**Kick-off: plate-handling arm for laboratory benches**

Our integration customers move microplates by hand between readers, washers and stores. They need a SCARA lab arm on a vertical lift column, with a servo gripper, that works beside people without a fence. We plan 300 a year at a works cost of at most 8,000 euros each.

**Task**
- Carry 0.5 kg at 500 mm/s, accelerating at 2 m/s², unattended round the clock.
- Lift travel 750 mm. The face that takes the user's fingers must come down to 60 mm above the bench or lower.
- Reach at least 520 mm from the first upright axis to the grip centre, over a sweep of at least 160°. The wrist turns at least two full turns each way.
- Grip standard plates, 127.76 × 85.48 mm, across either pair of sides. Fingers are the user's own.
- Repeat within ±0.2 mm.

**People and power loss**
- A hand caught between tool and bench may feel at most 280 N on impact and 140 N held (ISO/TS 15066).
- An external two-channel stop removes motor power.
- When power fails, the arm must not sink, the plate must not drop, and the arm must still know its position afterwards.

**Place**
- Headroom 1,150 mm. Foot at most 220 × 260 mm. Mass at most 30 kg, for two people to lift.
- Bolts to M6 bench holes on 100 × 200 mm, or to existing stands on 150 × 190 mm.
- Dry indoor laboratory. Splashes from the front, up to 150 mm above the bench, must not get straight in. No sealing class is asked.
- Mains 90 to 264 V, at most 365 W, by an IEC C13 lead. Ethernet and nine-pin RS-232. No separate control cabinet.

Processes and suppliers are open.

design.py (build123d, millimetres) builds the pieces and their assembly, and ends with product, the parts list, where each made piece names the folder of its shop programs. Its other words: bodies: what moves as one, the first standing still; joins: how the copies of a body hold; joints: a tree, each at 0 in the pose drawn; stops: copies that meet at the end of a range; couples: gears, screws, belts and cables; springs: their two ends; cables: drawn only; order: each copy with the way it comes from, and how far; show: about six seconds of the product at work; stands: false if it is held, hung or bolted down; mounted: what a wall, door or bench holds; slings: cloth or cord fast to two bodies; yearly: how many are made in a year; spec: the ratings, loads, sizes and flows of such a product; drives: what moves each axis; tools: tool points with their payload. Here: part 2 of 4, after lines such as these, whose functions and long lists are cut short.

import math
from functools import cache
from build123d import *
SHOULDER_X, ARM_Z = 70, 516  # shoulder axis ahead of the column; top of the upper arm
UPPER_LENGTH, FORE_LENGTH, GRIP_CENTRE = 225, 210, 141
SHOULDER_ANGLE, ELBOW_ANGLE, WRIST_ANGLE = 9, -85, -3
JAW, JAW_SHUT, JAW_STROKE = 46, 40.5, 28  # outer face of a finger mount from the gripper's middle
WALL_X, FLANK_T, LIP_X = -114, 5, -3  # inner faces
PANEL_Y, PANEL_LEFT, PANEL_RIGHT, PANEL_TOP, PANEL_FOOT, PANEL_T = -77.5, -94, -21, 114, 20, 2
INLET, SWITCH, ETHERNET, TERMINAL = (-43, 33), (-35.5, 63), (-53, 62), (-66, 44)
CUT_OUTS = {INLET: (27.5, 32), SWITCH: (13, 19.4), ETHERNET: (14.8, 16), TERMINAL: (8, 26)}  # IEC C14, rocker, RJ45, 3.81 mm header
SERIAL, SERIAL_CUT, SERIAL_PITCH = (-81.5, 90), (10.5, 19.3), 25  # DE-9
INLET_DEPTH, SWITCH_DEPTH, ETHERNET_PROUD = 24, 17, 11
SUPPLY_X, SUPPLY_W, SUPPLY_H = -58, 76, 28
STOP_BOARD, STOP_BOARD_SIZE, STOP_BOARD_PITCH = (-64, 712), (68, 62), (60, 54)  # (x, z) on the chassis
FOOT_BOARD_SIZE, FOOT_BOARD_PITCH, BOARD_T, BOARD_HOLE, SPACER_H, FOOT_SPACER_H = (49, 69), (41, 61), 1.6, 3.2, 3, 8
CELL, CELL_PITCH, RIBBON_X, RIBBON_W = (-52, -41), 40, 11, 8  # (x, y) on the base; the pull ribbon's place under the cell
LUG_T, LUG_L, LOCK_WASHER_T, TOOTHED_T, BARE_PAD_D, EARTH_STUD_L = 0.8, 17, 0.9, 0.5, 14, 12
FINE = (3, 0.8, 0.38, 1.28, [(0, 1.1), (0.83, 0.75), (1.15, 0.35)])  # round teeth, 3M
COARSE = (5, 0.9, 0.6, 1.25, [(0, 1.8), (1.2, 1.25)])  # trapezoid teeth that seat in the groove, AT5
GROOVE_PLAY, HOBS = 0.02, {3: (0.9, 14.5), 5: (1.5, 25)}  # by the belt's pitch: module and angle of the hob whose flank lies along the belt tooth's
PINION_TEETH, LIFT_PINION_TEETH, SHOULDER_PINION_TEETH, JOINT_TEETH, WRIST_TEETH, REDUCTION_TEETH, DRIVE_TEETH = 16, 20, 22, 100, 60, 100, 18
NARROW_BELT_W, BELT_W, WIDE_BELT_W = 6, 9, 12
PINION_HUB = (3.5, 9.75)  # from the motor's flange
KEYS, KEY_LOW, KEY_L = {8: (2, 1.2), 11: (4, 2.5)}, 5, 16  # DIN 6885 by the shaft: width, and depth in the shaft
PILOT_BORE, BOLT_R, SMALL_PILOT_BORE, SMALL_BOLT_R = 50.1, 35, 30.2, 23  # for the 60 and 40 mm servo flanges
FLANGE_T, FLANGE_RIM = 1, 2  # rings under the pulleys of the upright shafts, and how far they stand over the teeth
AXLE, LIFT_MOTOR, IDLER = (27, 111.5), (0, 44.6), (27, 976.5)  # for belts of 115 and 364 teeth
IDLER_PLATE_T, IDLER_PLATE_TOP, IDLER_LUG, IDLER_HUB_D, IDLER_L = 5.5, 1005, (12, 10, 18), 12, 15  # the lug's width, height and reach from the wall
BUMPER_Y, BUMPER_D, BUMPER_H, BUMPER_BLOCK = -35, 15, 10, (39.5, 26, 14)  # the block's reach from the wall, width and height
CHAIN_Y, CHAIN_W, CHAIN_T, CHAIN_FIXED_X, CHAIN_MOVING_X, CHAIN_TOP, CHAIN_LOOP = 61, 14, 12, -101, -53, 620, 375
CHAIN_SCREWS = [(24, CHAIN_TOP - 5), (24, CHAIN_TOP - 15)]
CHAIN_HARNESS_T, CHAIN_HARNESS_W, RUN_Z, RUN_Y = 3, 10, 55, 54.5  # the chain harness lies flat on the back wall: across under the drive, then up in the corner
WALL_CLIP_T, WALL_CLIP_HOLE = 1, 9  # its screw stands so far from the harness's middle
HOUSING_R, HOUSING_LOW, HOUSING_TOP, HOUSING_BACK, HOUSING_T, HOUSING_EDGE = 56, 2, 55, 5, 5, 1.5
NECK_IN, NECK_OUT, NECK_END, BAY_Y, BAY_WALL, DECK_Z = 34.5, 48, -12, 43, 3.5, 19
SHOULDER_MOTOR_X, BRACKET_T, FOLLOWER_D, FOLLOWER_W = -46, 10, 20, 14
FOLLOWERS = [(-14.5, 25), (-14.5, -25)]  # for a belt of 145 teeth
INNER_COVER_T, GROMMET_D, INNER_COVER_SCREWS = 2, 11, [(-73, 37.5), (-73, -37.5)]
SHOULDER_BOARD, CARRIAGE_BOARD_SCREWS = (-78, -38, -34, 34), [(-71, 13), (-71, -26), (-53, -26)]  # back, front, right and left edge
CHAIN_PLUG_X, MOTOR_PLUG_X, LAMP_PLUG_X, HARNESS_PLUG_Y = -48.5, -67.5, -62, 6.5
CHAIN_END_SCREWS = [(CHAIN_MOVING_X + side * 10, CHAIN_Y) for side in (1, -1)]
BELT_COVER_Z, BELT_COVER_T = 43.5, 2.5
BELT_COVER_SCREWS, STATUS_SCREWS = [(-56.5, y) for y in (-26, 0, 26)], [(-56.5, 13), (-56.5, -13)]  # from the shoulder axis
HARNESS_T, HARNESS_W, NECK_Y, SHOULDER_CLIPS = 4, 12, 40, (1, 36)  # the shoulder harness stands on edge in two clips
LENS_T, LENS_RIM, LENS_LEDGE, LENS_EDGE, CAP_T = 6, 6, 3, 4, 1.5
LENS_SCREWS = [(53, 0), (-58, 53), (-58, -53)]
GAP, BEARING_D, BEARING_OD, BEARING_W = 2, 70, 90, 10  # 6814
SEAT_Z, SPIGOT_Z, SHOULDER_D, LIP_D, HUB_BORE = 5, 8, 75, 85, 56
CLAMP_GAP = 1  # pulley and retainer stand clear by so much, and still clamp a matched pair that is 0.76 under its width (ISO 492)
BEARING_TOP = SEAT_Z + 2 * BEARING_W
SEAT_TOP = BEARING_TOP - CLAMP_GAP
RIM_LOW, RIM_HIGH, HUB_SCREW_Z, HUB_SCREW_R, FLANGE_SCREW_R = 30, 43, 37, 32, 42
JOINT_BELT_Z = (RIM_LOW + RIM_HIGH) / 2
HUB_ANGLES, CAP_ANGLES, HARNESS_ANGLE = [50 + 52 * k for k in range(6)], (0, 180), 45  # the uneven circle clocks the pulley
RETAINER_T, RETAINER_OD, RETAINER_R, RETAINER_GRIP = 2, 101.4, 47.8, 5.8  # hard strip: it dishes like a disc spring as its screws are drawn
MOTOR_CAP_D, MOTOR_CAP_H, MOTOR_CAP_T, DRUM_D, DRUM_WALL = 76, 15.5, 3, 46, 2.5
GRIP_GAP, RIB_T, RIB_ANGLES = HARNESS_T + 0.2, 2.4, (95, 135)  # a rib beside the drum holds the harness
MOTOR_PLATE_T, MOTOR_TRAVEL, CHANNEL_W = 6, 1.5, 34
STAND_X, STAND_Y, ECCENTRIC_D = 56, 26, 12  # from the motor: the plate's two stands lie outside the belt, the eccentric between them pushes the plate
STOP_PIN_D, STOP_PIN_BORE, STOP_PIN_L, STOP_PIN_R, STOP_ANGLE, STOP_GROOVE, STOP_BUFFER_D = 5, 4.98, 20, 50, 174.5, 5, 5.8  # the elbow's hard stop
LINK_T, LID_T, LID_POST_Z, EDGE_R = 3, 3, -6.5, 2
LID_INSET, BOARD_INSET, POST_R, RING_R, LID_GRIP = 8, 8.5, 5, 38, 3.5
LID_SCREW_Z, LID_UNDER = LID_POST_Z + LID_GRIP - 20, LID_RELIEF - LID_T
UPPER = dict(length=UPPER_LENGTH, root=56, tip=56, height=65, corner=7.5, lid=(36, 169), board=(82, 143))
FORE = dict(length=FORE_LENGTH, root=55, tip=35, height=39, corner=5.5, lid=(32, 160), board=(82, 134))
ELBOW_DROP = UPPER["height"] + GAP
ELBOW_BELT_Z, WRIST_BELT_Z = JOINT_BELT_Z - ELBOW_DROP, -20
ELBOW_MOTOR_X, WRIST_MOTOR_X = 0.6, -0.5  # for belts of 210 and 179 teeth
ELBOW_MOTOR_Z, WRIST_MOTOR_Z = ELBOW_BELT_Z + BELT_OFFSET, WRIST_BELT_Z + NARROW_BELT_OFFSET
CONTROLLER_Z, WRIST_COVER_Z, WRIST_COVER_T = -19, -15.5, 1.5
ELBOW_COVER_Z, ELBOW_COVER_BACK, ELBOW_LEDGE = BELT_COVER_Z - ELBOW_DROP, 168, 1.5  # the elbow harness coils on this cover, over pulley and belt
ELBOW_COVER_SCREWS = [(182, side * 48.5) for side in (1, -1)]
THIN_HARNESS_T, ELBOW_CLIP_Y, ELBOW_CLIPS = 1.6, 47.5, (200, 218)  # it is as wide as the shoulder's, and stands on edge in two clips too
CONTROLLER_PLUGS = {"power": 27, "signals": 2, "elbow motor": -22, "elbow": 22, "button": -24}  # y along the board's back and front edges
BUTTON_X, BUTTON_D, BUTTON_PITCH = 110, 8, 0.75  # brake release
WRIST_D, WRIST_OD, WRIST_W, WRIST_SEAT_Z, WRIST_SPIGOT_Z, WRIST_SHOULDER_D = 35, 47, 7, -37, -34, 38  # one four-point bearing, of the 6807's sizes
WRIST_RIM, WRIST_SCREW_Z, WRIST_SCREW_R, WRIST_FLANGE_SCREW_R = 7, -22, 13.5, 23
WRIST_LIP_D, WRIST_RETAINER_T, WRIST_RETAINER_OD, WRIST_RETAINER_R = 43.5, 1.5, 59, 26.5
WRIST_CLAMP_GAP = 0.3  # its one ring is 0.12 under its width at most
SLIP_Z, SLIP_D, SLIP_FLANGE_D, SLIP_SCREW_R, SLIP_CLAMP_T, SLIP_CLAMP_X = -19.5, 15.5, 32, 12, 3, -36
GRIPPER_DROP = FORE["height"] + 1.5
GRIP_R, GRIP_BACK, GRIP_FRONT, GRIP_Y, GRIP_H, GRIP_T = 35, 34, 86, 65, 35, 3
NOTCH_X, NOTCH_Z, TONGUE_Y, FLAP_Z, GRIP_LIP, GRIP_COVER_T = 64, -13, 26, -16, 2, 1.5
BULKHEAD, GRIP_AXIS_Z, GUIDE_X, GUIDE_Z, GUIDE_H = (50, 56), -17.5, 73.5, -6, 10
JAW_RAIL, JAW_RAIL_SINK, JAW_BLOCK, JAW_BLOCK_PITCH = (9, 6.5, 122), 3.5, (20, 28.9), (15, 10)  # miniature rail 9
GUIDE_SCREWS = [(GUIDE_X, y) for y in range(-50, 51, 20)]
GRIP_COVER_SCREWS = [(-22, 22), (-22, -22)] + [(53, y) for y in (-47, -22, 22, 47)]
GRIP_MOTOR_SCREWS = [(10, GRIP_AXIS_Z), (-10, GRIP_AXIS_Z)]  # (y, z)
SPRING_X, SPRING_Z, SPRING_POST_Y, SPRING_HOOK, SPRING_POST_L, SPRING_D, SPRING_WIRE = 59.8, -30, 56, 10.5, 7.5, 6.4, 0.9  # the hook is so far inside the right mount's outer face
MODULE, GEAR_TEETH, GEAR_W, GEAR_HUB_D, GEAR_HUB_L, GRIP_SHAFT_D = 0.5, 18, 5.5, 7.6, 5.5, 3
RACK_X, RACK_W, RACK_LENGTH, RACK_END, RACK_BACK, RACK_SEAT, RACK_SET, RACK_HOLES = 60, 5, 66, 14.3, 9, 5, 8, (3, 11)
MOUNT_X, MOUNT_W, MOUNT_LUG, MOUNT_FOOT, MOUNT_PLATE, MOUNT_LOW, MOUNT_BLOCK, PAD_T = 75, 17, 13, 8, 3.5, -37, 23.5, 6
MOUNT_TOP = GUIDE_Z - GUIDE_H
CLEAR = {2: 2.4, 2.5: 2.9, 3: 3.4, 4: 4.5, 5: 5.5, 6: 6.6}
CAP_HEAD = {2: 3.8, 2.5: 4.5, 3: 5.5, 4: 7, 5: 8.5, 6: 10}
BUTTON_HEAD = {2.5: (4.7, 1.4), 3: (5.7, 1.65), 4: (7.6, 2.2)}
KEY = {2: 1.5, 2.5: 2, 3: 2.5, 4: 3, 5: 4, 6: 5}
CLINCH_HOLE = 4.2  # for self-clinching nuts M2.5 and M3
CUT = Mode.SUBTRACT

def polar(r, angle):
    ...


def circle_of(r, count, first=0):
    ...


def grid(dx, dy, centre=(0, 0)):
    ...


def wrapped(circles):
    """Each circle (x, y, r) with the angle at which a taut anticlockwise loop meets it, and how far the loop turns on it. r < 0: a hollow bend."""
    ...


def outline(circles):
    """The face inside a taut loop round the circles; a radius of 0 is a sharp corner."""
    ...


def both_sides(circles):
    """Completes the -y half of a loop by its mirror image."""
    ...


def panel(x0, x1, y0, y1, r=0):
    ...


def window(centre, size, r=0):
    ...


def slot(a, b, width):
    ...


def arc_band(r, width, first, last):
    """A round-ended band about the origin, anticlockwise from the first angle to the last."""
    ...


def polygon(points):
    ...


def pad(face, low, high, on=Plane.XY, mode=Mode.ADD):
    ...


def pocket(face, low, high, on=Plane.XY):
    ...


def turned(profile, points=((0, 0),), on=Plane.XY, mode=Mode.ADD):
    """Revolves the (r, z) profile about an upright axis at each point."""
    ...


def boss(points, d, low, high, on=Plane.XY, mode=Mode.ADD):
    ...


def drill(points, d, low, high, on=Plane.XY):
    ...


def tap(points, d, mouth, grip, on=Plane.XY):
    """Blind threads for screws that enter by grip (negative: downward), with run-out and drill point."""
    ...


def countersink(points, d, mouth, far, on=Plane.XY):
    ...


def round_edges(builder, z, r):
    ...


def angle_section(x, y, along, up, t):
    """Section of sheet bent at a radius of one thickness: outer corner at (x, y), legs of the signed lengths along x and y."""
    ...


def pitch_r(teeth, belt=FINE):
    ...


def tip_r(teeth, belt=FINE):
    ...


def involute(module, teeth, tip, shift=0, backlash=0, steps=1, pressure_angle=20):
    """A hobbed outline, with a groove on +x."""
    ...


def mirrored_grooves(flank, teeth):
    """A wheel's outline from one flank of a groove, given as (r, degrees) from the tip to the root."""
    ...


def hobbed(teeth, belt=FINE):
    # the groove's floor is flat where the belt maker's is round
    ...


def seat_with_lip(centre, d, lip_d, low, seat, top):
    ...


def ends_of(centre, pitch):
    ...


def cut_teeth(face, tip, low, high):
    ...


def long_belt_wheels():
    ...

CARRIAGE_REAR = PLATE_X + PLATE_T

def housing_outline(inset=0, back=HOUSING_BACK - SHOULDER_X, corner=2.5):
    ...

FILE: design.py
def make_inner_cover():
    left, right = CHAIN_MOVING_X - 15, CHAIN_MOVING_X + 15
    with BuildPart() as cover:
        pad(panel(CARRIAGE_REAR + 1, NECK_END - 4, -BAY_Y, BAY_Y, 2), 0, INNER_COVER_T)
        pocket(panel(right + 4, 0, HARNESS_PLUG_Y - 10, 2 * BAY_Y, 4), 0, INNER_COVER_T)  # the shoulder harness goes down to the neck here
        pad(panel(left, right, 0, CHAIN_Y + 8, 3), 0, INNER_COVER_T)  # the energy chain hangs on this arm
        drill(INNER_COVER_SCREWS + CHAIN_END_SCREWS, CLEAR[3], 0, INNER_COVER_T)
        drill(CARRIAGE_BOARD_SCREWS, CLINCH_HOLE, 0, INNER_COVER_T)
        drill([(CHAIN_MOVING_X, CHAIN_Y)], GROMMET_D, 0, INNER_COVER_T)
        pocket(window((CHAIN_MOVING_X, CHAIN_Y + 8), (3.5, 16)), 0, INNER_COVER_T)  # the harness slips in here, plugs and all
    return cover.part


def make_shoulder_belt_cover():
    with BuildPart() as cover:
        pad(housing_outline(HOUSING_T + 0.5, HOUSING_T + 0.5 - HOUSING_R, 6), 0, BELT_COVER_T)
        pad(panel(HOUSING_BACK + 3.5 - SHOULDER_X, -40, -33, NECK_Y, 2), 0, BELT_COVER_T)
        pad(window((-SHOULDER_X + 11, NECK_Y - 0.25), (40, 9.5), 2), 0, BELT_COVER_T)  # this tongue carries the harness through the neck, over the belt
        drill([(0, 0)], MOTOR_CAP_D + 2, 0, BELT_COVER_T)
        countersink(BELT_COVER_SCREWS, 3, BELT_COVER_T, 0)
        drill(STATUS_SCREWS, CLEAR[3], 0, BELT_COVER_T)
    return cover.part


def make_status_lens():
    """A rim with a ledge for the cap; the harness coils inside it."""
    with BuildPart() as lens:
        pad(housing_outline(0, -80, 5), 0, LENS_T)
        round_edges(lens, LENS_T, LENS_EDGE)
        pocket(panel(-90, HOUSING_BACK - SHOULDER_X, -60, 60), 0, LENS_T)
        pocket(housing_outline(LENS_RIM, -80), LENS_T - CAP_T, LENS_T)
        pocket(housing_outline(LENS_RIM + LENS_LEDGE, -80), 0, LENS_T)
        drill(LENS_SCREWS, CLEAR[2], 0, LENS_T)
        drill(LENS_SCREWS, 4.2, LENS_T / 2, LENS_T)
    return lens.part


def make_shoulder_cap():
    with BuildPart() as cap:
        pad(housing_outline(LENS_RIM + 0.2, corner=1), 0, CAP_T)
    return cap.part


# ================================================================ Shoulder and elbow joint
HUB_SCREWS = [polar(HUB_SCREW_R, a) for a in HUB_ANGLES]
CAP_SCREWS, FLANGE_SCREWS = [polar(HUB_SCREW_R, a) for a in CAP_ANGLES], circle_of(FLANGE_SCREW_R, 4, 45)


def joint_pulley_profile():
    bore, hub, tip, low = HUB_BORE / 2, BEARING_D / 2 - 0.005, tip_r(JOINT_TEETH), SPIGOT_Z + CLAMP_GAP
    return [(bore, low), (hub - 0.4, low), (hub, low + 0.4), (hub, BEARING_TOP), (SHOULDER_D / 2, BEARING_TOP), (SHOULDER_D / 2, RIM_LOW), (tip, RIM_LOW), (tip, RIM_HIGH), (bore, RIM_HIGH)]


def make_joint_pulley():
    with BuildPart() as pulley:
        turned(joint_pulley_profile())
        cut_teeth(hobbed(JOINT_TEETH), tip_r(JOINT_TEETH), RIM_LOW, RIM_HIGH)
        drill(HUB_SCREWS, CLEAR[3], SPIGOT_Z, RIM_HIGH)
        drill(HUB_SCREWS, 6, HUB_SCREW_Z, RIM_HIGH)
        tap(CAP_SCREWS, 3, RIM_HIGH, -7)
        tap(FLANGE_SCREWS, 2.5, RIM_LOW, 4)
    return pulley.part


def flange_ring(hub_d, teeth, screws):
    boss([(0, 0)], 2 * round(tip_r(teeth) + FLANGE_RIM, 1), 0, FLANGE_T)
    drill([(0, 0)], hub_d + 0.4, 0, FLANGE_T)
    drill(screws, CLEAR[2.5], 0, FLANGE_T)


def make_joint_flange():
    with BuildPart() as ring:
        flange_ring(SHOULDER_D, JOINT_TEETH, FLANGE_SCREWS)
    return ring.part


def retaining_ring(bore, outside, screw_r, t):
    boss([(0, 0)], outside, 0, t)
    drill([(0, 0)], bore, 0, t)
    drill(circle_of(screw_r, 6, 30), CLEAR[2.5], 0, t)


def make_bearing_retainer():
    with BuildPart() as ring:
        retaining_ring(LIP_D, RETAINER_OD, RETAINER_R, RETAINER_T)
    return ring.part


def make_motor_cap():
    """The harness lies on its flange and winds round its drum like a clock spring."""
    with BuildPart() as cap:
        boss([(0, 0)], MOTOR_CAP_D, 0, MOTOR_CAP_T)
        boss([(0, 0)], DRUM_D, MOTOR_CAP_T, MOTOR_CAP_H)
        pad(arc_band(DRUM_D / 2 + GRIP_GAP + RIB_T / 2, RIB_T, *RIB_ANGLES), MOTOR_CAP_T, MOTOR_CAP_H)
        drill([(0, 0)], DRUM_D - 2 * DRUM_WALL, 0, MOTOR_CAP_H - MOTOR_CAP_T)
        pocket(slot(polar(19, HARNESS_ANGLE + 10), polar(MOTOR_CAP_D, HARNESS_ANGLE + 10), 20), 0, MOTOR_CAP_H)  # the harness drops in here
        countersink(CAP_SCREWS, 3, MOTOR_CAP_T, 0)
    return cap.part


MOTOR_PLATE_SCREWS = [(STAND_X, STAND_Y), (STAND_X, -STAND_Y)]


def make_motor_plate():
    """A fork: the belt passes under it between its two feet, and the eccentric bears on the edge between them."""
    edge = STAND_X - ECCENTRIC_D / 2
    with BuildPart() as plate:
        pad(outline(both_sides([(0, 0, 22), (0, -22, 5.5), (22, -22, -8), (33, -22, -8), (STAND_X - 3, -STAND_Y, 5), (STAND_X + 2, -STAND_Y, 5), (edge + 8.5, -10, -8.5)])), 0, MOTOR_PLATE_T)
        drill([(0, 0)], SMALL_PILOT_BORE, 0, MOTOR_PLATE_T)
        drill(circle_of(SMALL_BOLT_R, 2, 90), 4, 0, MOTOR_PLATE_T)
        for x, y in MOTOR_PLATE_SCREWS:
            pocket(slot((x - MOTOR_TRAVEL - 0.5, y), (x + MOTOR_TRAVEL + 0.5, y), CLEAR[4]), 0, MOTOR_PLATE_T)
    return plate.part


# ================================================================ Upper arm and forearm
def link_outline(link, inset=0):
    return outline([(0, 0, link["root"] - inset), (link["length"], 0, link["tip"] - inset)])


def along_wall(link, distance, inset):
    """The point so far along the link's -y wall, and so far inside its outer face."""
    taper = math.asin((link["root"] - link["tip"]) / link["length"])
    r = link["root"] - inset
    return r * math.sin(taper) + distance * math.cos(taper), distance * math.sin(taper) - r * math.cos(taper)


def posts_of(link, kind):
    points = [along_wall(link, distance, LID_INSET if kind == "lid" else BOARD_INSET) for distance in link[kind]]
    return points + [(x, -y) for x, y in reversed(points)]


def link_room(link, kinds, to_tip=True, up_to=1000, ledge=0):
    """The room between the walls, round the hub ring and the screw posts of those kinds. A ledge runs from the last post round the tip."""
    r = link["corner"]
    circles = [(0, 0, -RING_R), (*along_wall(link, 10.5, LINK_T + r), r)]
    for distance, inset in sorted((d, LID_INSET if kind == "lid" else BOARD_INSET) for kind in kinds for d in link[kind] if d < up_to):
        blend = math.sqrt((POST_R + r) ** 2 - (LINK_T + r - inset) ** 2) + 0.1
        circles += [(*along_wall(link, distance - blend, LINK_T + r), r), (*along_wall(link, distance, inset), -POST_R), (*along_wall(link, distance + blend, LINK_T + r), r)]
    return outline(both_sides(circles[:-1 if ledge else None] + [(link["length"], 0, link["tip"] - LINK_T - ledge)] * to_tip))

def link_shell(link, floor_ends, seat_top, board_z, motor_x, motor_z, ledge=0, ledge_z=0):
    """What both links share: a tub with a C-shaped hub ring at its root, posts for lid and board, and stands for the motor plate and its eccentric."""
    bottom, ring, plate_z = -link["height"], SHOULDER_D / 2, motor_z - MOTOR_PLATE_T
    floor, inner = bottom + LINK_T, link["root"] - LINK_T
    pad(link_outline(link), bottom, 0)
    fillet(edges().filter_by(Plane.XY), EDGE_R)  # the root's rim is rounded like the lid that continues it
    pocket(panel(0, 2 * link["length"], -link["root"] - 1, link["root"] + 1), -LID_T, 0)
    turned([(0, -LID_T), (ring, -LID_T), (ring, SEAT_Z), (BEARING_D / 2 - 0.005, SEAT_Z), (BEARING_D / 2 - 0.005, SPIGOT_Z - 0.4), (BEARING_D / 2 - 0.4, SPIGOT_Z), (0, SPIGOT_Z)])
    pocket(link_room(link, ("lid", "board"), False, floor_ends), floor, 0)
    pocket(link_room(link, ("lid", "board"), ledge=ledge), seat_top, 0)
    if ledge:
        pocket(link_room(link, ("lid", "board")), ledge_z, 0)
    pocket(link_room(link, ("lid",)), board_z, 0)
    pocket(link_room(link, ()), LID_POST_Z, 0)
    for first in (108, 194):
        r = (inner - RING_R) / 2
        pocket(outline([(*polar(inner - r + 0.02, first), r), (0, 0, inner), (*polar(inner - r + 0.02, first + 58), r), (0, 0, -RING_R)]), floor, 1)
    drill([(0, 0)], HUB_BORE, plate_z, SPIGOT_Z)
    pocket(outline(both_sides([(0, 0, CHANNEL_W / 2), (ring + 3, -CHANNEL_W / 2, 0)])), floor, SPIGOT_Z)
    stands = [(motor_x + STAND_X, y) for y in (STAND_Y, 0, -STAND_Y)]
    for x, y in stands[::2]:
        pad(slot((x - 3, y), (x + 3, y), 10), floor, plate_z)
    boss(stands[1:2], 8, floor, plate_z)
    tap(stands, 4, plate_z, -6)
    tap(HUB_SCREWS, 3, SPIGOT_Z, -7)
    tap(posts_of(link, "board"), 3, board_z, -6.5)
    drill(posts_of(link, "lid"), CLEAR[3], bottom, LID_POST_Z)
    drill(posts_of(link, "lid"), 6.2, bottom, LID_SCREW_Z)


def stop_groove():
    """The forearm's stop pin runs in it, against a buffer in each end."""
    return Pos(UPPER_LENGTH, 0) * arc_band(STOP_PIN_R, STOP_PIN_D + 1, -STOP_ANGLE, STOP_ANGLE)


def make_upper_arm():
    with BuildPart() as arm:
        link_shell(UPPER, 160, SEAT_TOP - ELBOW_DROP, CONTROLLER_Z, ELBOW_MOTOR_X, ELBOW_MOTOR_Z, ELBOW_LEDGE, ELBOW_COVER_Z)
        tap(ELBOW_COVER_SCREWS, 3, ELBOW_COVER_Z, -7.5)
        seat_with_lip((UPPER_LENGTH, 0), BEARING_OD, LIP_D, -UPPER["height"], SEAT_Z - ELBOW_DROP, SEAT_TOP - ELBOW_DROP)
        tap([(UPPER_LENGTH + x, y) for x, y in circle_of(RETAINER_R, 6, 30)], 2.5, SEAT_TOP - ELBOW_DROP, -RETAINER_GRIP)
        pocket(stop_groove(), -UPPER["height"], STOP_GROOVE - UPPER["height"])
        drill([(BUTTON_X, 0)], BUTTON_D, -UPPER["height"], LINK_T - UPPER["height"])
    return arm.part


def make_elbow_belt_cover():
    """It lies on the ledge, level with the motor cap's flange."""
    with BuildPart() as cover:
        with BuildSketch():
            add(link_room(UPPER, ("lid",)))
            offset(amount=-0.4)
            add(panel(ELBOW_COVER_BACK, 2 * UPPER_LENGTH, -UPPER["tip"], UPPER["tip"]), mode=Mode.INTERSECT)
        extrude(amount=BELT_COVER_T)
        drill([(UPPER_LENGTH, 0)], MOTOR_CAP_D + 2, 0, BELT_COVER_T)
        countersink(ELBOW_COVER_SCREWS, 3, BELT_COVER_T, 0)
    return cover.part


WRIST_BEARING_TOP = WRIST_SEAT_Z + WRIST_W
WRIST_SEAT_TOP, STOP_PIN_Z = WRIST_BEARING_TOP - WRIST_CLAMP_GAP, GAP + STOP_GROOVE - 0.4 - STOP_PIN_L


def make_forearm():
    with BuildPart() as arm:
        link_shell(FORE, 170, WRIST_SEAT_TOP, WRIST_COVER_Z, WRIST_MOTOR_X, WRIST_MOTOR_Z)
        seat_with_lip((FORE_LENGTH, 0), WRIST_OD, WRIST_LIP_D, -FORE["height"], WRIST_SEAT_Z, WRIST_SEAT_TOP)
        tap([(FORE_LENGTH + x, y) for x, y in circle_of(WRIST_RETAINER_R, 6, 30)], 2.5, WRIST_SEAT_TOP, -4.5)
        turned([(0, 0), (STOP_PIN_BORE / 2, 0), (STOP_PIN_BORE / 2, STOP_PIN_Z - 0.6), (0, STOP_PIN_Z - 1.5)], [(-STOP_PIN_R, 0)], mode=CUT)
    return arm.part


def link_lid(link):
    pad(link_outline(link), LID_UNDER, 0)
    fillet(edges().group_by(Axis.Z)[-1], EDGE_R)
    pocket(panel(-link["root"] - 1, 0.5, -link["root"] - 1, link["root"] + 1), LID_UNDER, 0)
    drill([(0, 0)], 2 * RING_R + 1, LID_UNDER, 0)
    boss(posts_of(link, "lid"), 6, LID_POST_Z, LID_UNDER)  # short and clear of the walls: the lid tilts and slides out from under the link above
    tap(posts_of(link, "lid"), 3, LID_POST_Z, LID_GRIP)


def make_upper_arm_lid():
    with BuildPart() as lid:
        link_lid(UPPER)
    return lid.part


def make_forearm_lid():
    with BuildPart() as lid:
        link_lid(FORE)
    return lid.part


# ================================================================ Wrist
WRIST_SCREWS, SLIP_SCREWS, WRIST_FLANGE_SCREWS = circle_of(WRIST_SCREW_R, 6), circle_of(SLIP_SCREW_R, 3, 30), circle_of(WRIST_FLANGE_SCREW_R, 3)
WRIST_RIM_LOW, WRIST_RIM_HIGH = WRIST_BELT_Z - WRIST_RIM / 2, WRIST_BELT_Z + WRIST_RIM / 2


def wrist_pulley_profile():
    bore, hub, tip, recess = SLIP_D / 2 + 0.25, WRIST_D / 2 - 0.005, tip_r(WRIST_TEETH), SLIP_FLANGE_D / 2 + 1
    low = WRIST_SPIGOT_Z + WRIST_CLAMP_GAP
    return [(bore, low), (hub - 0.4, low), (hub, low + 0.4), (hub, WRIST_BEARING_TOP), (WRIST_SHOULDER_D / 2, WRIST_BEARING_TOP), (WRIST_SHOULDER_D / 2, WRIST_RIM_LOW),
            (tip, WRIST_RIM_LOW), (tip, WRIST_RIM_HIGH), (recess, WRIST_RIM_HIGH), (recess, SLIP_Z), (bore, SLIP_Z)]


def make_wrist_pulley():
    with BuildPart() as pulley:
        turned(wrist_pulley_profile())
        cut_teeth(hobbed(WRIST_TEETH), tip_r(WRIST_TEETH), WRIST_RIM_LOW, WRIST_RIM_HIGH)
        drill(WRIST_SCREWS, CLEAR[2], WRIST_SPIGOT_Z, SLIP_Z)
        drill(WRIST_SCREWS, 4.2, WRIST_SCREW_Z, SLIP_Z)
        tap(SLIP_SCREWS, 3, SLIP_Z, -4.5)
        tap(WRIST_FLANGE_SCREWS, 2.5, WRIST_RIM_LOW, 4)
    return pulley.part


def make_wrist_flange():
    with BuildPart() as ring:
        flange_ring(WRIST_SHOULDER_D, WRIST_TEETH, WRIST_FLANGE_SCREWS)
    return ring.part


def make_wrist_retainer():
    with BuildPart() as ring:
        retaining_ring(WRIST_LIP_D, WRIST_RETAINER_OD, WRIST_RETAINER_R, WRIST_RETAINER_T)
    return ring.part


def make_wrist_belt_cover():
    near, far = posts_of(FORE, "board")[:2]
    with BuildPart() as cover:
        pad(outline(both_sides([(*near, 4.8), (*far, 4.8), (far[0] + 14, -31, -6), (FORE_LENGTH, 0, 26)])), 0, WRIST_COVER_T)
        drill(posts_of(FORE, "board"), CLEAR[3], 0, WRIST_COVER_T)
        drill([(FORE_LENGTH, 0)], SLIP_FLANGE_D, 0, WRIST_COVER_T)
        drill([(FORE_LENGTH + SLIP_CLAMP_X, 0)], CLINCH_HOLE, 0, WRIST_COVER_T)
    return cover.part


def make_slip_ring_clamp():
    with BuildPart() as clamp:
        pad(panel(SLIP_CLAMP_X - 5, 4, -6, 6, 1.5), 0, SLIP_CLAMP_T)
        pocket(slot((8, 0), (-3, 0), 5.1), 0, SLIP_CLAMP_T)
        drill([(SLIP_CLAMP_X, 0)], CLEAR[2.5], 0, SLIP_CLAMP_T)
    return clamp.part


# ================================================================ Gripper
def gripper_outline(inset=0, front=GRIP_FRONT):
    blend, corner = 8, 4
    return outline(both_sides([(0, 0, GRIP_R - inset), (GRIP_BACK - blend, -GRIP_R - blend, -blend - inset), (GRIP_BACK + corner, corner - GRIP_Y, corner - inset), (front - 2, 2 + inset - GRIP_Y, 2)]))


def make_gripper_housing():
    bottom, spigot, seat = -GRIP_H, WRIST_SPIGOT_Z + GRIPPER_DROP, WRIST_SEAT_Z + GRIPPER_DROP
    inner, hub = GRIP_Y - GRIP_T, WRIST_D / 2 - 0.005
    with BuildPart() as housing:
        pad(gripper_outline(), bottom, 0)
        round_edges(housing, 0, 1)
        turned([(0, 0), (WRIST_SHOULDER_D / 2, 0), (WRIST_SHOULDER_D / 2, seat), (hub, seat), (hub, spigot - 0.4), (hub - 0.4, spigot), (0, spigot)])
        pocket(gripper_outline(1.2, GRIP_FRONT + 5), bottom, bottom + GRIP_COVER_T)
        pocket(outline(both_sides([(0, 0, GRIP_R - 7), (GRIP_BACK - 5, -GRIP_R - 1, -8), (GRIP_BACK + 7.2, 4.2 - inner, 4.2), (BULKHEAD[0] - 4.2, 4.2 - inner, 4.2)])), bottom, -GRIP_T)
        pocket(panel(BULKHEAD[1], GRIP_FRONT + 10, -inner, inner, 3.2), bottom, GUIDE_Z)
        pocket(panel(NOTCH_X, GRIP_FRONT + 1, -GRIP_Y - 1, GRIP_Y + 1), bottom, NOTCH_Z)
        pocket(panel(GRIP_FRONT - GRIP_COVER_T - 0.2, GRIP_FRONT + 1, -GRIP_Y - 1, GRIP_Y + 1), bottom, -GRIP_LIP)
        pocket(panel(BULKHEAD[0] - 1, BULKHEAD[1] + 1, -5.1, 5.1), bottom, GRIP_AXIS_Z + 5.1)
        drill([(0, 0)], SLIP_D + 0.5, -GRIP_T, spigot)
        tap(WRIST_SCREWS, 2, spigot, -4)
        tap(GUIDE_SCREWS, 3, GUIDE_Z, 3)
        tap(GRIP_COVER_SCREWS, 2, bottom + GRIP_COVER_T, 4.5)
        drill(GRIP_MOTOR_SCREWS, CLEAR[2.5], *BULKHEAD, Plane.YZ)
        drill([(SPRING_POST_Y, SPRING_Z)], 2, *BULKHEAD, Plane.YZ)
    return housing.part


def make_gripper_cover():
    bottom, t = -GRIP_H, GRIP_COVER_T
    with BuildPart() as cover:
        pad(gripper_outline(1.4, NOTCH_X), bottom, bottom + t)
        pad(angle_section(GRIP_FRONT, bottom, NOTCH_X - 2 - GRIP_FRONT, FLAP_Z + 2 - bottom, t), -TONGUE_Y, TONGUE_Y, Plane.XZ)
        pad(panel(0.5 - GRIP_Y, GRIP_Y - 0.5, FLAP_Z, -GRIP_LIP - 0.2, 2), GRIP_FRONT - t, GRIP_FRONT, Plane.YZ)
        countersink(GRIP_COVER_SCREWS, 2, bottom, bottom + t)
    return cover.part


MOUNT_BACK, MOUNT_UNDER = MOUNT_X - MOUNT_W / 2, MOUNT_TOP - MOUNT_PLATE


def finger_mount(side):
    """Origin on its outer face. The fingers are the user's tooling and screw to the foot."""
    step, inner, plate_back = MOUNT_LOW + 6, -MOUNT_BLOCK - 9, RACK_X + RACK_W / 2
    with BuildSketch(mode=Mode.PRIVATE) as profile:
        with BuildLine():
            corners = [(0, step), (MOUNT_FOOT - MOUNT_LUG, step), (MOUNT_FOOT - MOUNT_LUG, MOUNT_LOW), (-MOUNT_LUG, MOUNT_LOW), (-MOUNT_LUG, MOUNT_UNDER), (inner, MOUNT_UNDER), (inner, MOUNT_TOP), (-RACK_SET, MOUNT_TOP)]
            Polyline([(side * y, z) for y, z in corners])
            RadiusArc((side * -RACK_SET, MOUNT_TOP), (0, step), side * 21)
        make_face()
    pad(profile.sketch.face(), MOUNT_BACK, MOUNT_BACK + MOUNT_W, Plane.YZ)
    pad(panel(plate_back, MOUNT_BACK, *sorted((side * inner, side * -RACK_SET))), MOUNT_UNDER, MOUNT_TOP)
    seat = GRIP_AXIS_Z + side * RACK_SEAT
    low, high = sorted((seat, seat - side * PAD_T))
    pad(panel(plate_back, MOUNT_BACK, *sorted((side * -MOUNT_LUG, side * -RACK_SET))), low, MOUNT_TOP)
    pad(panel(RACK_X - RACK_W / 2, plate_back, *sorted((side * (-RACK_SET - RACK_END + 0.3), side * -RACK_SET))), low, high)
    drill([(RACK_X, -side * (RACK_SET + x)) for x in RACK_HOLES], CLEAR[2], low, high)
    drill(grid(*JAW_BLOCK_PITCH, (GUIDE_X, -side * MOUNT_BLOCK)), CLEAR[3], MOUNT_UNDER, MOUNT_TOP)
    drill([(MOUNT_X + x, MOUNT_LOW + 3) for x in (-4, 4)], 3, *sorted((side * MOUNT_LUG, side * (MOUNT_LUG - MOUNT_FOOT))), Plane.XZ)


def make_left_finger_mount():
    with BuildPart() as mount:
        finger_mount(1)
    return mount.part


def make_right_finger_mount():
    with BuildPart() as mount:
        finger_mount(-1)
        tap([(SPRING_HOOK, SPRING_Z)], 2, MOUNT_BACK, 4.5, Plane.YZ)
    return mount.part


GEAR_R, GEAR_PLAY = MODULE * GEAR_TEETH / 2, 0.04


def rack_gaps():
    pitch = math.pi * MODULE
    return [x for k in range(-30, 30) if RACK_END + 1.2 < (x := JAW - RACK_SET + k * pitch) < RACK_LENGTH - 1]


def make_rack():
    """Along x from its outer end; z is the distance from the pinion's axis, negative, so that the teeth point up."""
    tip, root, slope = MODULE - GEAR_R, -1.25 * MODULE - GEAR_R, math.tan(math.radians(20))
    half = math.pi * MODULE / 4 + GEAR_PLAY / 2
    teeth = [(x + side * (half + (z + GEAR_R) * slope), z) for x in reversed(rack_gaps()) for side, z in ((1, tip), (1, root), (-1, root), (-1, tip))]
    with BuildPart() as rack:
        pad(polygon([(0, -RACK_BACK), (RACK_LENGTH, -RACK_BACK), (RACK_LENGTH, tip), *teeth, (RACK_END, tip), (RACK_END, -RACK_SEAT), (0, -RACK_SEAT)]), -RACK_W / 2, RACK_W / 2, Plane.XZ)
        drill([(x, 0) for x in RACK_HOLES], 2, -RACK_BACK, -RACK_SEAT)
    return rack.part


def make_gripper_pinion():
    with BuildPart() as pinion:
        pad(involute(MODULE, GEAR_TEETH, GEAR_R + MODULE, 0, GEAR_PLAY, 4), 0, GEAR_W)
        boss([(0, 0)], GEAR_HUB_D, -GEAR_HUB_L, 0)
        drill([(0, 0)], GRIP_SHAFT_D, -GEAR_HUB_L, GEAR_W)
        drill([(0, -GEAR_HUB_L / 2)], 2, 0, GEAR_HUB_D, Plane.YZ)
    return pinion.part


# ================================================================ Circuit boards, bare
def board(face, screws, pegs=()):
    with BuildPart() as plate:
        pad(face, 0, BOARD_T)
        drill(screws, BOARD_HOLE, 0, BOARD_T)
        if pegs:
            drill(pegs, 3, 0, BOARD_T)
    return plate.part


def socket_pegs(at, ways, facing):
    """A Micro-Fit socket that lies at the board's edge snaps into two holes."""
    ends = [Vector(*at) + Vector(-4.65, side * (0.75 * ways - 3.65)).rotate(Axis.Z, facing) for side in (1, -1)]
    return [(end.X, end.Y) for end in ends]


def make_foot_board():
    return board(window((0, 0), FOOT_BOARD_SIZE, 2), grid(*FOOT_BOARD_PITCH))


def make_shoulder_board():
    _, front, _, left = SHOULDER_BOARD
    pegs = socket_pegs((CHAIN_PLUG_X, left), 8, 90) + socket_pegs((MOTOR_PLUG_X, left), 10, 90) + socket_pegs((front, HARNESS_PLUG_Y), 14, 0)
    return board(panel(*SHOULDER_BOARD, 2), CARRIAGE_BOARD_SCREWS, pegs)


def make_stop_board():
    return board(window((0, 0), STOP_BOARD_SIZE, 2), grid(*STOP_BOARD_PITCH))


def make_status_board():
    return board(panel(-61, -50, -24, 24, 1.5), STATUS_SCREWS)


def make_main_controller():
    back, front = UPPER["board"][0] - 4.5, UPPER["board"][1] + 12
    return board(panel(back, front, -52, 52, 2), posts_of(UPPER, "board"), socket_pegs((back, CONTROLLER_PLUGS["power"]), 14, 180))


def make_gripper_controller():
    return board(outline([(*p, 4.5) for p in posts_of(FORE, "board")]), posts_of(FORE, "board"))


# ================================================================ Bought parts
def key_socket(d, top, depth):
    pocket(polygon(circle_of(KEY[d] / math.sqrt(3), 6)), top - depth, top)


def shank(d, length):
    return [(0, -length), (0.4 * d, -length), (d / 2, 0.1 * d - length)]


@cache
def make_screw(standard, d, length):
    with BuildPart() as screw:
        if standard == "ISO4762":
            r = CAP_HEAD[d] / 2
            turned([*shank(d, length), (d / 2, 0), (r, 0), (r, 0.9 * d), (r - 0.1 * d, d), (0, d)])
            key_socket(d, d, 0.55 * d)
        elif standard == "ISO7380":
            r, h = BUTTON_HEAD[d][0] / 2, BUTTON_HEAD[d][1]
            turned([*shank(d, length), (d / 2, 0), (r, 0), (r, 0.15 * h), (0.85 * r, 0.55 * h), (0.5 * r, h), (0, h)])
            key_socket(d - 1 if d > 2.5 and d - 1 in KEY else 2, h, 0.6 * h)
        elif standard == "ISO10642":
            turned([*shank(d, length), (d / 2, -0.62 * d), (1.12 * d, 0), (0, 0)])
            key_socket(max(2, d - 1), 0, 0.4 * d)
        else:
            turned([*shank(d, length), (d / 2, 0), (0, 0)])
            pocket(polygon(circle_of(0.28 * d, 6)), -1.3, 0)
    return screw.part


def make_nut(d, flats, height):
    with BuildPart() as nut:
        pad(polygon(circle_of(flats / math.sqrt(3), 6)), 0, height)
        drill([(0, 0)], d, 0, height)
    return nut.part


def make_earth_lug():
    with BuildPart() as lug:
        pad(outline([(0, 0, 4), (8, -1.5, 0), (8, 1.5, 0)]), 0, LUG_T)
        boss([(0, 2.3)], 4.5, 7, LUG_L, Plane.YZ)
        drill([(0, 0)], 4.3, 0, LUG_T)
    return lug.part


def make_grommet():
    r, top = GROMMET_D / 2, INNER_COVER_T
    with BuildPart() as bush:
        turned([(r - 1.2, 0), (r + 0.04, 0), (r + 0.04, top), (r + 1.5, top), (r + 1.5, top + 0.8), (r - 0.5, top + 0.8), (r - 1.2, top)])
    return bush.part


def make_clinch_nut(d):
    with BuildPart() as nut:
        turned([(d / 2, -0.9), (CLINCH_HOLE / 2, -0.9), (CLINCH_HOLE / 2, 0), (3.15, 0), (3.15, 1.5), (d / 2, 1.5)])
    return nut.part


CLIP_FLOOR = 0.6


def make_edge_clip(t):
    """Along x, on its adhesive face: two barbed cheeks hold a harness of that thickness on edge."""
    inside, top = t / 2 + 0.1, CLIP_FLOOR + HARNESS_W + 0.7
    half = [(4.5, 0), (4.5, CLIP_FLOOR), (inside + 1, CLIP_FLOOR), (inside + 1, top), (inside, top), (inside - 0.6, top - 0.6), (inside, top - 0.6), (inside, CLIP_FLOOR)]
    with BuildPart() as clip:
        pad(polygon(half + [(-y, z) for y, z in reversed(half)]), -5, 5, Plane.YZ)
    return clip.part


def make_wall_clip():
    """The harness runs along y, and is slid under the finger, whose bead grips it."""
    t, back, edge, foot = WALL_CLIP_T, CHAIN_HARNESS_T, CHAIN_HARNESS_W / 2, -WALL_CLIP_HOLE - 4
    with BuildPart() as clip:
        pad(polygon([(foot, 0), (-edge, 0), (-edge, back), (edge - 2, back), (edge - 1, back - 0.5), (edge, back), (edge, back + t), (-edge - t, back + t), (-edge - t, t), (foot, t)]), -4, 4, Plane.XZ)
        drill([(-WALL_CLIP_HOLE, 0)], CLEAR[3], 0, t)
    return clip.part


def make_board_support():
    """A nylon post with a peg for the wall and a split barb for the board."""
    top = SPACER_H + BOARD_T
    with BuildPart() as support:
        turned([(0, -6), (1.4, -6), (1.745, -5), (1.745, 0), (3, 0), (3, SPACER_H), (1.55, SPACER_H), (1.55, top), (1.95, top), (1, top + 3), (0, top + 3)])
        pocket(window((0, 0), (1.2, 6)), SPACER_H, top + 3)
    return support.part


def make_standoff(length):
    with BuildPart() as post:
        pad(polygon(circle_of(7 / math.sqrt(3), 6)), 0, length)
        turned([*shank(4, 6), (2, 0), (0, 0)])
        drill([(0, 0)], 4, length - 8, length)
    return post.part


def make_lower_bumper():
    with BuildPart() as buffer:
        turned([*shank(4, 6), (2, 0), (BUMPER_D / 2, 0), (BUMPER_D / 2, BUMPER_H), (0, BUMPER_H)])
    return buffer.part


def make_eccentric():
    """In the middle of its throw, with the hexagon round its screw."""
    with BuildPart() as cam:
        boss([(0, MOTOR_TRAVEL)], ECCENTRIC_D, 0, MOTOR_PLATE_T / 2)
        pad(polygon(circle_of(8 / math.sqrt(3), 6)), MOTOR_PLATE_T / 2, MOTOR_PLATE_T)
        drill([(0, 0)], 4.1, 0, MOTOR_PLATE_T)
    return cam.part


def make_harness_pad():
    """As squeezed between the motor cap's rib and the thin elbow harness."""
    t = GRIP_GAP - THIN_HARNESS_T - 0.1
    with BuildPart() as foam:
        pad(arc_band(DRUM_D / 2 + GRIP_GAP - t / 2, t, *RIB_ANGLES), MOTOR_CAP_T, MOTOR_CAP_H - 1)
    return foam.part


def make_shoulder_screw(d, shoulder_d, shoulder_l, thread_l, head_d, head_h):
    with BuildPart() as screw:
        turned([*shank(d, shoulder_l + thread_l), (d / 2, -shoulder_l), (shoulder_d / 2 - 0.02, -shoulder_l), (shoulder_d / 2 - 0.02, 0), (head_d / 2, 0), (head_d / 2, head_h), (0, head_h)])
        key_socket(d - 1, head_h, 2)
    return screw.part


@cache
def make_sleeve(bore, outside, length):
    with BuildPart() as sleeve:
        boss([(0, 0)], outside, 0, length)
        if bore:
            drill([(0, 0)], bore, 0, length)
    return sleeve.part


def make_o_ring():
    with BuildPart() as ring:
        Torus(2.25, 0.75)
    return ring.part


def make_inner_ring(d, od, w):
    r = d / 2 + (od - d) * 0.16
    with BuildPart() as ring:
        turned([(d / 2 + 0.2, 0), (r, 0), (r, w), (d / 2 + 0.2, w), (d / 2, w - 0.2), (d / 2, 0.2)])
    return ring.part


def make_outer_ring(d, od, w):
    """With its balls and shields, as one."""
    inside, r = d / 2 + (od - d) * 0.16 + 0.05, od / 2 - (od - d) * 0.16
    with BuildPart() as ring:
        turned([(inside, 0.4), (r, 0.4), (r, 0), (od / 2 - 0.2, 0), (od / 2, 0.2), (od / 2, w - 0.2), (od / 2 - 0.2, w), (r, w), (r, w - 0.4), (inside, w - 0.4)])
    return ring.part


# frame, length behind the flange, flange, pilot, bolt circle radius, bolt holes, shaft, shaft length, encoder's diameter
LIFT_SERVO = (60, 78, 6, 50, BOLT_R, (4, 45, 4.5), 8, 25, 42)  # with its brake
SHOULDER_SERVO = (60, 92, 6, 50, BOLT_R, (4, 45, 5.5), 11, 27, 59)
ELBOW_SERVO = (40, 60, 5, 30, SMALL_BOLT_R, (2, 45, 4.5), 8, 25, 36)
WRIST_SERVO = (40, 53, 5, 30, SMALL_BOLT_R, (2, 45, 4.5), 8, 25, 36)


def make_servo_stator(frame, length, flange, pilot, bolt_r, bolts, shaft, out, encoder):
    count, first, hole = bolts
    with BuildPart() as case:
        pad(window((0, 0), (frame, frame), 0.2 * frame if frame < 50 else 5), -flange, 0)
        cut = bolt_r - CAP_HEAD[round(hole - 0.5)] / 2 - 0.3
        corner = cut * math.sqrt(2) - frame / 2
        body = [(frame / 2, -corner), (frame / 2, corner), (corner, frame / 2), (-corner, frame / 2)]
        pad(polygon(body + [(-x, -y) for x, y in body]), 14 - length, -flange)
        boss([(0, 0)], encoder, -length, 14 - length)
        boss([(0, 0)], pilot - 0.02, 0, 2.5)
        drill(circle_of(bolt_r, count, first), hole, -flange, 0)
        drill([(0, 0)], shaft + 0.1, 6 - length, 2.5)
        drill([(0, 0)], frame / 2 + 1, 19.5 - length, -9.5)
    return case.part


def key_outline(shaft):
    """Seen along x."""
    width = KEYS[shaft][0]
    return slot((0, KEY_LOW + width / 2), (0, KEY_LOW + KEY_L - width / 2), width)


def make_key(shaft):
    width, depth = KEYS[shaft]
    with BuildPart() as key:
        pad(key_outline(shaft), depth - shaft / 2 - width, depth - shaft / 2, Plane.YZ)
    return key.part


def make_servo_rotor(frame, length, flange, pilot, bolt_r, bolts, shaft, out, encoder, keyed=False):
    with BuildPart() as rotor:
        boss([(0, 0)], shaft, 6.2 - length, out)
        boss([(0, 0)], frame / 2, 20 - length, -10)
        pocket(panel(shaft / 2 - 0.5, shaft, -shaft, shaft), 3, out)  # flat for the set screw
        if keyed:
            pocket(key_outline(shaft), -shaft, KEYS[shaft][1] - shaft / 2, Plane.YZ)
    return rotor.part


PINION_SCREW_Z = sum(PINION_HUB) / 2


def grooved(teeth, belt=FINE):
    """A stock pulley's outline, with a groove on +x."""
    tip, ((_, mouth), *lower) = tip_r(teeth, belt), [(depth, half + GROOVE_PLAY / 2) for depth, half in belt[4]]
    corners = [(math.sqrt(tip**2 - mouth**2), mouth)] + [(tip - depth, half) for depth, half in lower[:-1]] + [(tip - belt[3], lower[-1][1])]
    return mirrored_grooves([(math.hypot(x, y), math.degrees(math.atan2(y, x))) for x, y in corners], teeth)

def make_pinion(teeth, bore, belt_w, keyed=False):
    low, face = PINION_HUB[1], belt_w + 1.5
    with BuildPart() as pinion:
        pad(grooved(teeth), low + 1, low + 1 + face)
        boss([(0, 0)], bore + 7, *PINION_HUB)
        for z in (low, low + 1 + face):
            boss([(0, 0)], 2 * pitch_r(teeth) + 3, z, z + 1)
        drill([(0, 0)], bore, 0, 30)
        drill([(0, PINION_SCREW_Z)], 3, 0, bore, Plane.YZ)
        if keyed:
            width, depth = KEYS[bore]
            pocket(panel(depth - bore / 2 - width - 0.2, 0, -width / 2, width / 2), 0, 30)
    return pinion.part


def belt_teeth(wheels, belt):
    """Place and outward angle of each tooth on the pitch line. A wheel is (x, y, pitch radius, teeth, angle of a groove); 0 teeth: a roller."""
    bends, path, fixed, run = wrapped([w[:3] for w in wheels]), [], [], 0
    for (x, y, r, into, turn), following, (*_, teeth, phase) in zip(bends, bends[1:] + bends[:1], wheels):
        if teeth:
            step = 360 / teeth
            first = (phase - into) % step
            fixed += [run + math.radians(first + k * step) * r for k in range(int((turn - first) / step) + 1)]
        end, start = Vector(x, y) + Vector(*polar(r, into + turn)), Vector(*following[:2]) + Vector(*polar(following[2], following[3]))
        path.append((run, x, y, r, into, turn, end, start))
        run += math.radians(turn) * r + (start - end).length
    teeth = []
    for a, b in zip(fixed, fixed[1:] + [fixed[0] + run]):
        count = round((b - a) / belt[0])
        for s in ((a + (b - a) * k / count) % run for k in range(count)):
            begin, x, y, r, into, turn, end, start = max(p for p in path if p[0] <= s)
            angle = min(math.degrees((s - begin) / r), turn)
            point = Vector(x, y) + Vector(*polar(r, into + angle)) + (start - end).normalized() * (s - begin - math.radians(angle) * r)
            teeth.append(((point.X, point.Y), into + angle))
    return teeth


def make_belt(wheels, belt, width):
    _, back, land, _, flank = belt
    tooth = [(-land - depth, -half) for depth, half in flank] + [(-land - depth, half) for depth, half in reversed(flank)]
    inside = [Vector(*at) + Vector(*polar(out, angle)) + Vector(*polar(along, angle + 90)) for at, angle in belt_teeth(wheels, belt) for out, along in tooth]
    with BuildPart() as loop:
        pad(Face(outline([(x, y, r + back) for x, y, r, *_ in wheels]).outer_wire(), [Wire.make_polygon(inside)]), -width / 2, width / 2)
    return loop.part


def wheel(centre, teeth, phase=0):
    return (*centre, pitch_r(teeth), teeth, phase)


ROLLER_R = FOLLOWER_D / 2 + FINE[2] + FINE[4][-1][0]
BELTS = {
    "Short lift belt": ([wheel(LIFT_MOTOR, LIFT_PINION_TEETH), wheel(AXLE, REDUCTION_TEETH)], FINE, BELT_W),
    "Long lift belt": (long_belt_wheels(), COARSE, WIDE_BELT_W),
    "Shoulder belt": ([wheel((SHOULDER_MOTOR_X, 0), SHOULDER_PINION_TEETH), (*FOLLOWERS[1], ROLLER_R, 0, 0), wheel((SHOULDER_X, 0), JOINT_TEETH, SHOULDER_ANGLE), (*FOLLOWERS[0], ROLLER_R, 0, 0)], FINE, WIDE_BELT_W),
    "Elbow belt": ([wheel((ELBOW_MOTOR_X, 0), PINION_TEETH), wheel((UPPER_LENGTH, 0), JOINT_TEETH, ELBOW_ANGLE)], FINE, BELT_W),
    "Wrist belt": ([wheel((WRIST_MOTOR_X, 0), PINION_TEETH), wheel((FORE_LENGTH, 0), WRIST_TEETH, WRIST_ANGLE)], FINE, NARROW_BELT_W),
}


def make_idler_pulley():
    with BuildPart() as pulley:
        pad(grooved(DRIVE_TEETH, COARSE), 1, IDLER_L - 1)
        for z in (0.3, IDLER_L - 1):
            boss([(0, 0)], 32, z, z + 0.7)
        drill([(0, 0)], IDLER_HUB_D + 0.1, 0, IDLER_L)
    return pulley.part


FOLLOWER_LOW = JOINT_BELT_Z - DECK_Z - BRACKET_T - FOLLOWER_W / 2


def make_follower_stud():
    top = FOLLOWER_LOW + FOLLOWER_W
    with BuildPart() as stud:
        turned([*shank(6, 9), (3, 0), (6, 0), (6, FOLLOWER_LOW - 0.1), (4, FOLLOWER_LOW - 0.1), (4, top + 0.1), (6, top + 0.1), (6, top + 1), (0, top + 1)])
        key_socket(4, top + 1, 3)
    return stud.part


def rail_section(w, h, play=0):
    half = [(w / 2 + play, -play), (w / 2 + play, 0.45 * h), (0.38 * w + play, 0.58 * h), (0.38 * w + play, 0.68 * h), (w / 2 + play, 0.8 * h), (w / 2 + play, h + play)]
    return polygon(half + [(-x, z) for x, z in reversed(half)])


def make_rail(w, h, low, high, holes, d, sink):
    """Along y, standing on z = 0."""
    with BuildPart() as rail:
        pad(rail_section(w, h), -high, -low, Plane.XZ)
        drill([(0, y) for y in holes], CLEAR[d], 0, h)
        drill([(0, y) for y in holes], CAP_HEAD[d] + 0.5, h - sink, h)
    return rail.part


def make_block(rail_w, rail_h, w, length, h, pitch, d, deep):
    with BuildPart() as block:
        pad(window((0, 0), (w, 0.65 * length)), 0.19 * h, h)
        pad(window((0, 0), (w - 1, length)), 0.19 * h, 0.96 * h)
        pocket(rail_section(rail_w, rail_h, 0.05), -length, length, Plane.XZ)
        drill(grid(*pitch), d, h - deep, h)
    return block.part


def make_supply(length):
    """An open-frame unit on its base, which lies on z = 0."""
    with BuildPart() as supply:
        pad(window((0, 0), (SUPPLY_W, length)), 0, 6)
        pad(window((-8, 0), (32, 0.28 * length), 3), 6, SUPPLY_H)
        pad(window((27, 0), (10, length - 28)), 6, SUPPLY_H - 2)
        for side in (1, -1):
            boss([(-18, side * 0.27 * length), (4, side * 0.27 * length)], 0.12 * length, 6, SUPPLY_H - 3)
            pad(window((-4, side * (length / 2 - 5)), (30, 8)), 6, 16)
            pocket(window((-4, side * length / 2), (28.6, 14)), 8.5, 13.5)  # shrouded terminals
        drill(grid(SUPPLY_W - 12, length - 12), 3, 0, 6)
    return supply.part


def snap_in(cut_out, bezel, proud, depth):
    """The body of a panel part: bezel on z = 0, two barbs behind the sheet."""
    w, h = cut_out[0] - 0.2, cut_out[1] - 0.2
    pad(window((0, 0), bezel, 1), 0, proud)
    pad(window((0, 0), (w, h)), -depth, 0)
    for side in (1, -1):
        pad(polygon([(side * h / 2, -PANEL_T - 0.05), (side * (h / 2 + 0.6), -PANEL_T - 0.05), (side * h / 2, -PANEL_T - 4)]), -2, 2, Plane.YZ)


def make_mains_inlet():
    with BuildPart() as inlet:
        snap_in(CUT_OUTS[INLET], (31, 36), 3, INLET_DEPTH)
        pocket(polygon([(-12, -3), (12, -3), (12, 8), (7, 13), (-7, 13), (-12, 8)]), -14, 3)  # IEC 60320 C14
        for x, y in ((-7, 3), (7, 3), (0, 7)):
            pad(window((x, y), (2, 4)), -14, -1)
        pocket(window((0, -10), (24, 9)), 2.2, 3)  # fuse drawer
        drill([(-7, 8), (7, 8)], 4, -INLET_DEPTH, 5 - INLET_DEPTH)  # shrouded terminals
    return inlet.part


def make_mains_switch():
    with BuildPart() as switch:
        snap_in(CUT_OUTS[SWITCH], (15, 21), 2, SWITCH_DEPTH)
        pocket(window((0, 0), (10, 14)), -SWITCH_DEPTH, 5 - SWITCH_DEPTH)  # shrouded terminals
        pad(polygon([(-7.5, 2), (7.5, 2), (7.5, 5.5), (0, 3.2), (-7.5, 2.6)]), -5, 5, Plane.YZ)
    return switch.part


def make_ethernet_socket():
    with BuildPart() as socket:
        snap_in(CUT_OUTS[ETHERNET], (15.8, 18), ETHERNET_PROUD, 20)
        for centre, size in (((0, -1.5), (11.9, 7)), ((0, 3), (6, 3))):  # RJ45
            pocket(window(centre, size), ETHERNET_PROUD - 14.5, ETHERNET_PROUD)
    return socket.part


def make_stop_header():
    with BuildPart() as header:
        snap_in(CUT_OUTS[TERMINAL], (9.5, 28), 1.5, 9)
        pocket(window((0, 0), (5.5, 23)), -6, 1.5)
    return header.part


def make_stop_plug():
    with BuildPart() as plug:
        pad(window((0, 0), (5.56, 23)), -6, 1.5)
        pad(window((0, 0), (10, 24)), 1.5, 16)
        for k in range(6):
            pocket(window((0, 3.81 * (k - 2.5)), (3, 2.6)), 11, 16)
            pad(window((-3.4, 3.81 * (k - 2.5)), (2.2, 2.8), 0.4), 16, 17.5)  # the button that opens its spring clamp
    return plug.part


def make_serial_socket():
    with BuildPart() as socket:
        pad(window((0, 0), (12.5, 31), 1), -PANEL_T - 4, -PANEL_T)
        pad(window((0, 0), (10, 18)), -12, -PANEL_T - 4)
        pad(outline([(-1.7, -6, 2.2), (1.7, -5.2, 2.2), (1.7, 5.2, 2.2), (-1.7, 6, 2.2)]), -PANEL_T, 4.5)  # DE-9
        drill([(-1.4, 2.77 * k) for k in range(-2, 3)] + [(1.4, 2.77 * (k + 0.5)) for k in range(-2, 2)], 1.1, 0, 4.5)
        drill(ends_of((0, 0), SERIAL_PITCH), 3, -PANEL_T - 4, -PANEL_T)
    return socket.part


def make_jack_screw():
    with BuildPart() as screw:
        turned([*shank(3, 5), (1.5, 0), (0, 0)])
        pad(polygon(circle_of(5 / math.sqrt(3), 6)), 0, 4.5)
        drill([(0, 0)], 2.5, 1, 4.5)
    return screw.part


CELL_Z = 11.3


def make_cell_holder():
    with BuildPart() as holder:
        pad(window((0, 0), (55, 17), 1), 0, 14.5)
        drill([(0, CELL_Z)], 14.8, -25.25, 25.25, Plane.YZ)
        pocket(window((0, 0), (50.5, 13.7)), CELL_Z, 15)
        pocket(window((0, 0), (47, 7)), 2, CELL_Z)
        pocket(window((RIBBON_X, 0), (RIBBON_W + 1, 17)), 2, 15)
        drill([(side * CELL_PITCH / 2, 0) for side in (1, -1)], CLEAR[3], 0, 2)
    return holder.part


def make_pull_ribbon():
    """It lies under the cell, and its tail is folded toward the column's opening."""
    left, right, t = RIBBON_X - RIBBON_W / 2, RIBBON_X + RIBBON_W / 2, 0.3
    with BuildPart() as ribbon:
        pad(panel(left, right, -8.5, 8), 2, 2 + t)
        pad(polygon([(left, 2), (right, 2), (right, 16), (42, 16), (42, 16 + RIBBON_W), (right, 16 + RIBBON_W), (left, 16)]), -8, t - 8, Plane.XZ)
    return ribbon.part


CHAIN_END_H, CHAIN_PIN_Z = 10, 4.5
CHAIN_MOVING_TOP = ARM_Z + HOUSING_TOP - CHAIN_END_H


def make_energy_chain():
    near, far, web = CHAIN_Y - CHAIN_W / 2, CHAIN_Y + CHAIN_W / 2, RUN_Y - CHAIN_HARNESS_W / 2
    middle, r = (CHAIN_FIXED_X + CHAIN_MOVING_X) / 2, (CHAIN_MOVING_X - CHAIN_FIXED_X) / 2

    def loop(half):
        return outline([(middle, CHAIN_LOOP, r + half), (CHAIN_MOVING_X + half, CHAIN_MOVING_TOP, 0), (CHAIN_MOVING_X - half, CHAIN_MOVING_TOP, 0), (middle, CHAIN_LOOP, half - r), (CHAIN_FIXED_X + half, CHAIN_TOP, 0), (CHAIN_FIXED_X - half, CHAIN_TOP, 0)])

    with BuildPart() as chain:
        pad(loop(CHAIN_T / 2), -far, -near, Plane.XZ)
        pad(panel(WALL_X, CHAIN_FIXED_X, web - 1.5, web), CHAIN_TOP - 20, CHAIN_TOP)
        pad(panel(CHAIN_FIXED_X - 5, CHAIN_FIXED_X, web, near + 1), CHAIN_TOP - 20, CHAIN_TOP)
        pad(panel(WALL_X, WALL_X + 1.5, CHAIN_SCREWS[0][0] - 5, web), CHAIN_TOP - 20, CHAIN_TOP)
        pocket(loop(CHAIN_T / 2 - 1.5), 2 - far, -near - 2, Plane.XZ)
        for x, top in ((CHAIN_FIXED_X, CHAIN_TOP), (CHAIN_MOVING_X, CHAIN_MOVING_TOP)):  # gaps between the links' cross bars
            add([Solid.make_box(CHAIN_T + 2, CHAIN_W - 4, 9, Plane((x - CHAIN_T / 2 - 1, near + 2, z))) for z in range(CHAIN_LOOP + 5, top - 32, 20)], mode=CUT)
        drill(CHAIN_SCREWS, CLEAR[3], WALL_X, WALL_X + 1.5, Plane.YZ)
        for y in (near, far - 2):  # the last link's cheeks hang on the pins of the end bracket
            pad(panel(CHAIN_MOVING_X - 5, CHAIN_MOVING_X + 5, CHAIN_MOVING_TOP - 1, CHAIN_MOVING_TOP + CHAIN_END_H - 1), -y - 2, -y, Plane.XZ)
        drill([(CHAIN_MOVING_X, CHAIN_MOVING_TOP + CHAIN_PIN_Z)], 4, -far, -near, Plane.XZ)
    return chain.part


def make_chain_end():
    with BuildPart() as end:
        pad(window((CHAIN_MOVING_X, CHAIN_Y), (28, CHAIN_W)), 0, CHAIN_END_H)
        for side in (1, -1):
            pocket(window((CHAIN_MOVING_X, CHAIN_Y + side * CHAIN_W / 2), (10.1, 4.1)), 0, CHAIN_END_H)
        boss([(CHAIN_MOVING_X, CHAIN_PIN_Z)], 3.95, -CHAIN_Y - CHAIN_W / 2, CHAIN_W / 2 - CHAIN_Y, Plane.XZ)
        pocket(window((CHAIN_MOVING_X, CHAIN_Y), (CHAIN_T - 3, CHAIN_W - 7)), 0, CHAIN_END_H)
        drill(CHAIN_END_SCREWS, 3, 0, CHAIN_END_H)
    return end.part
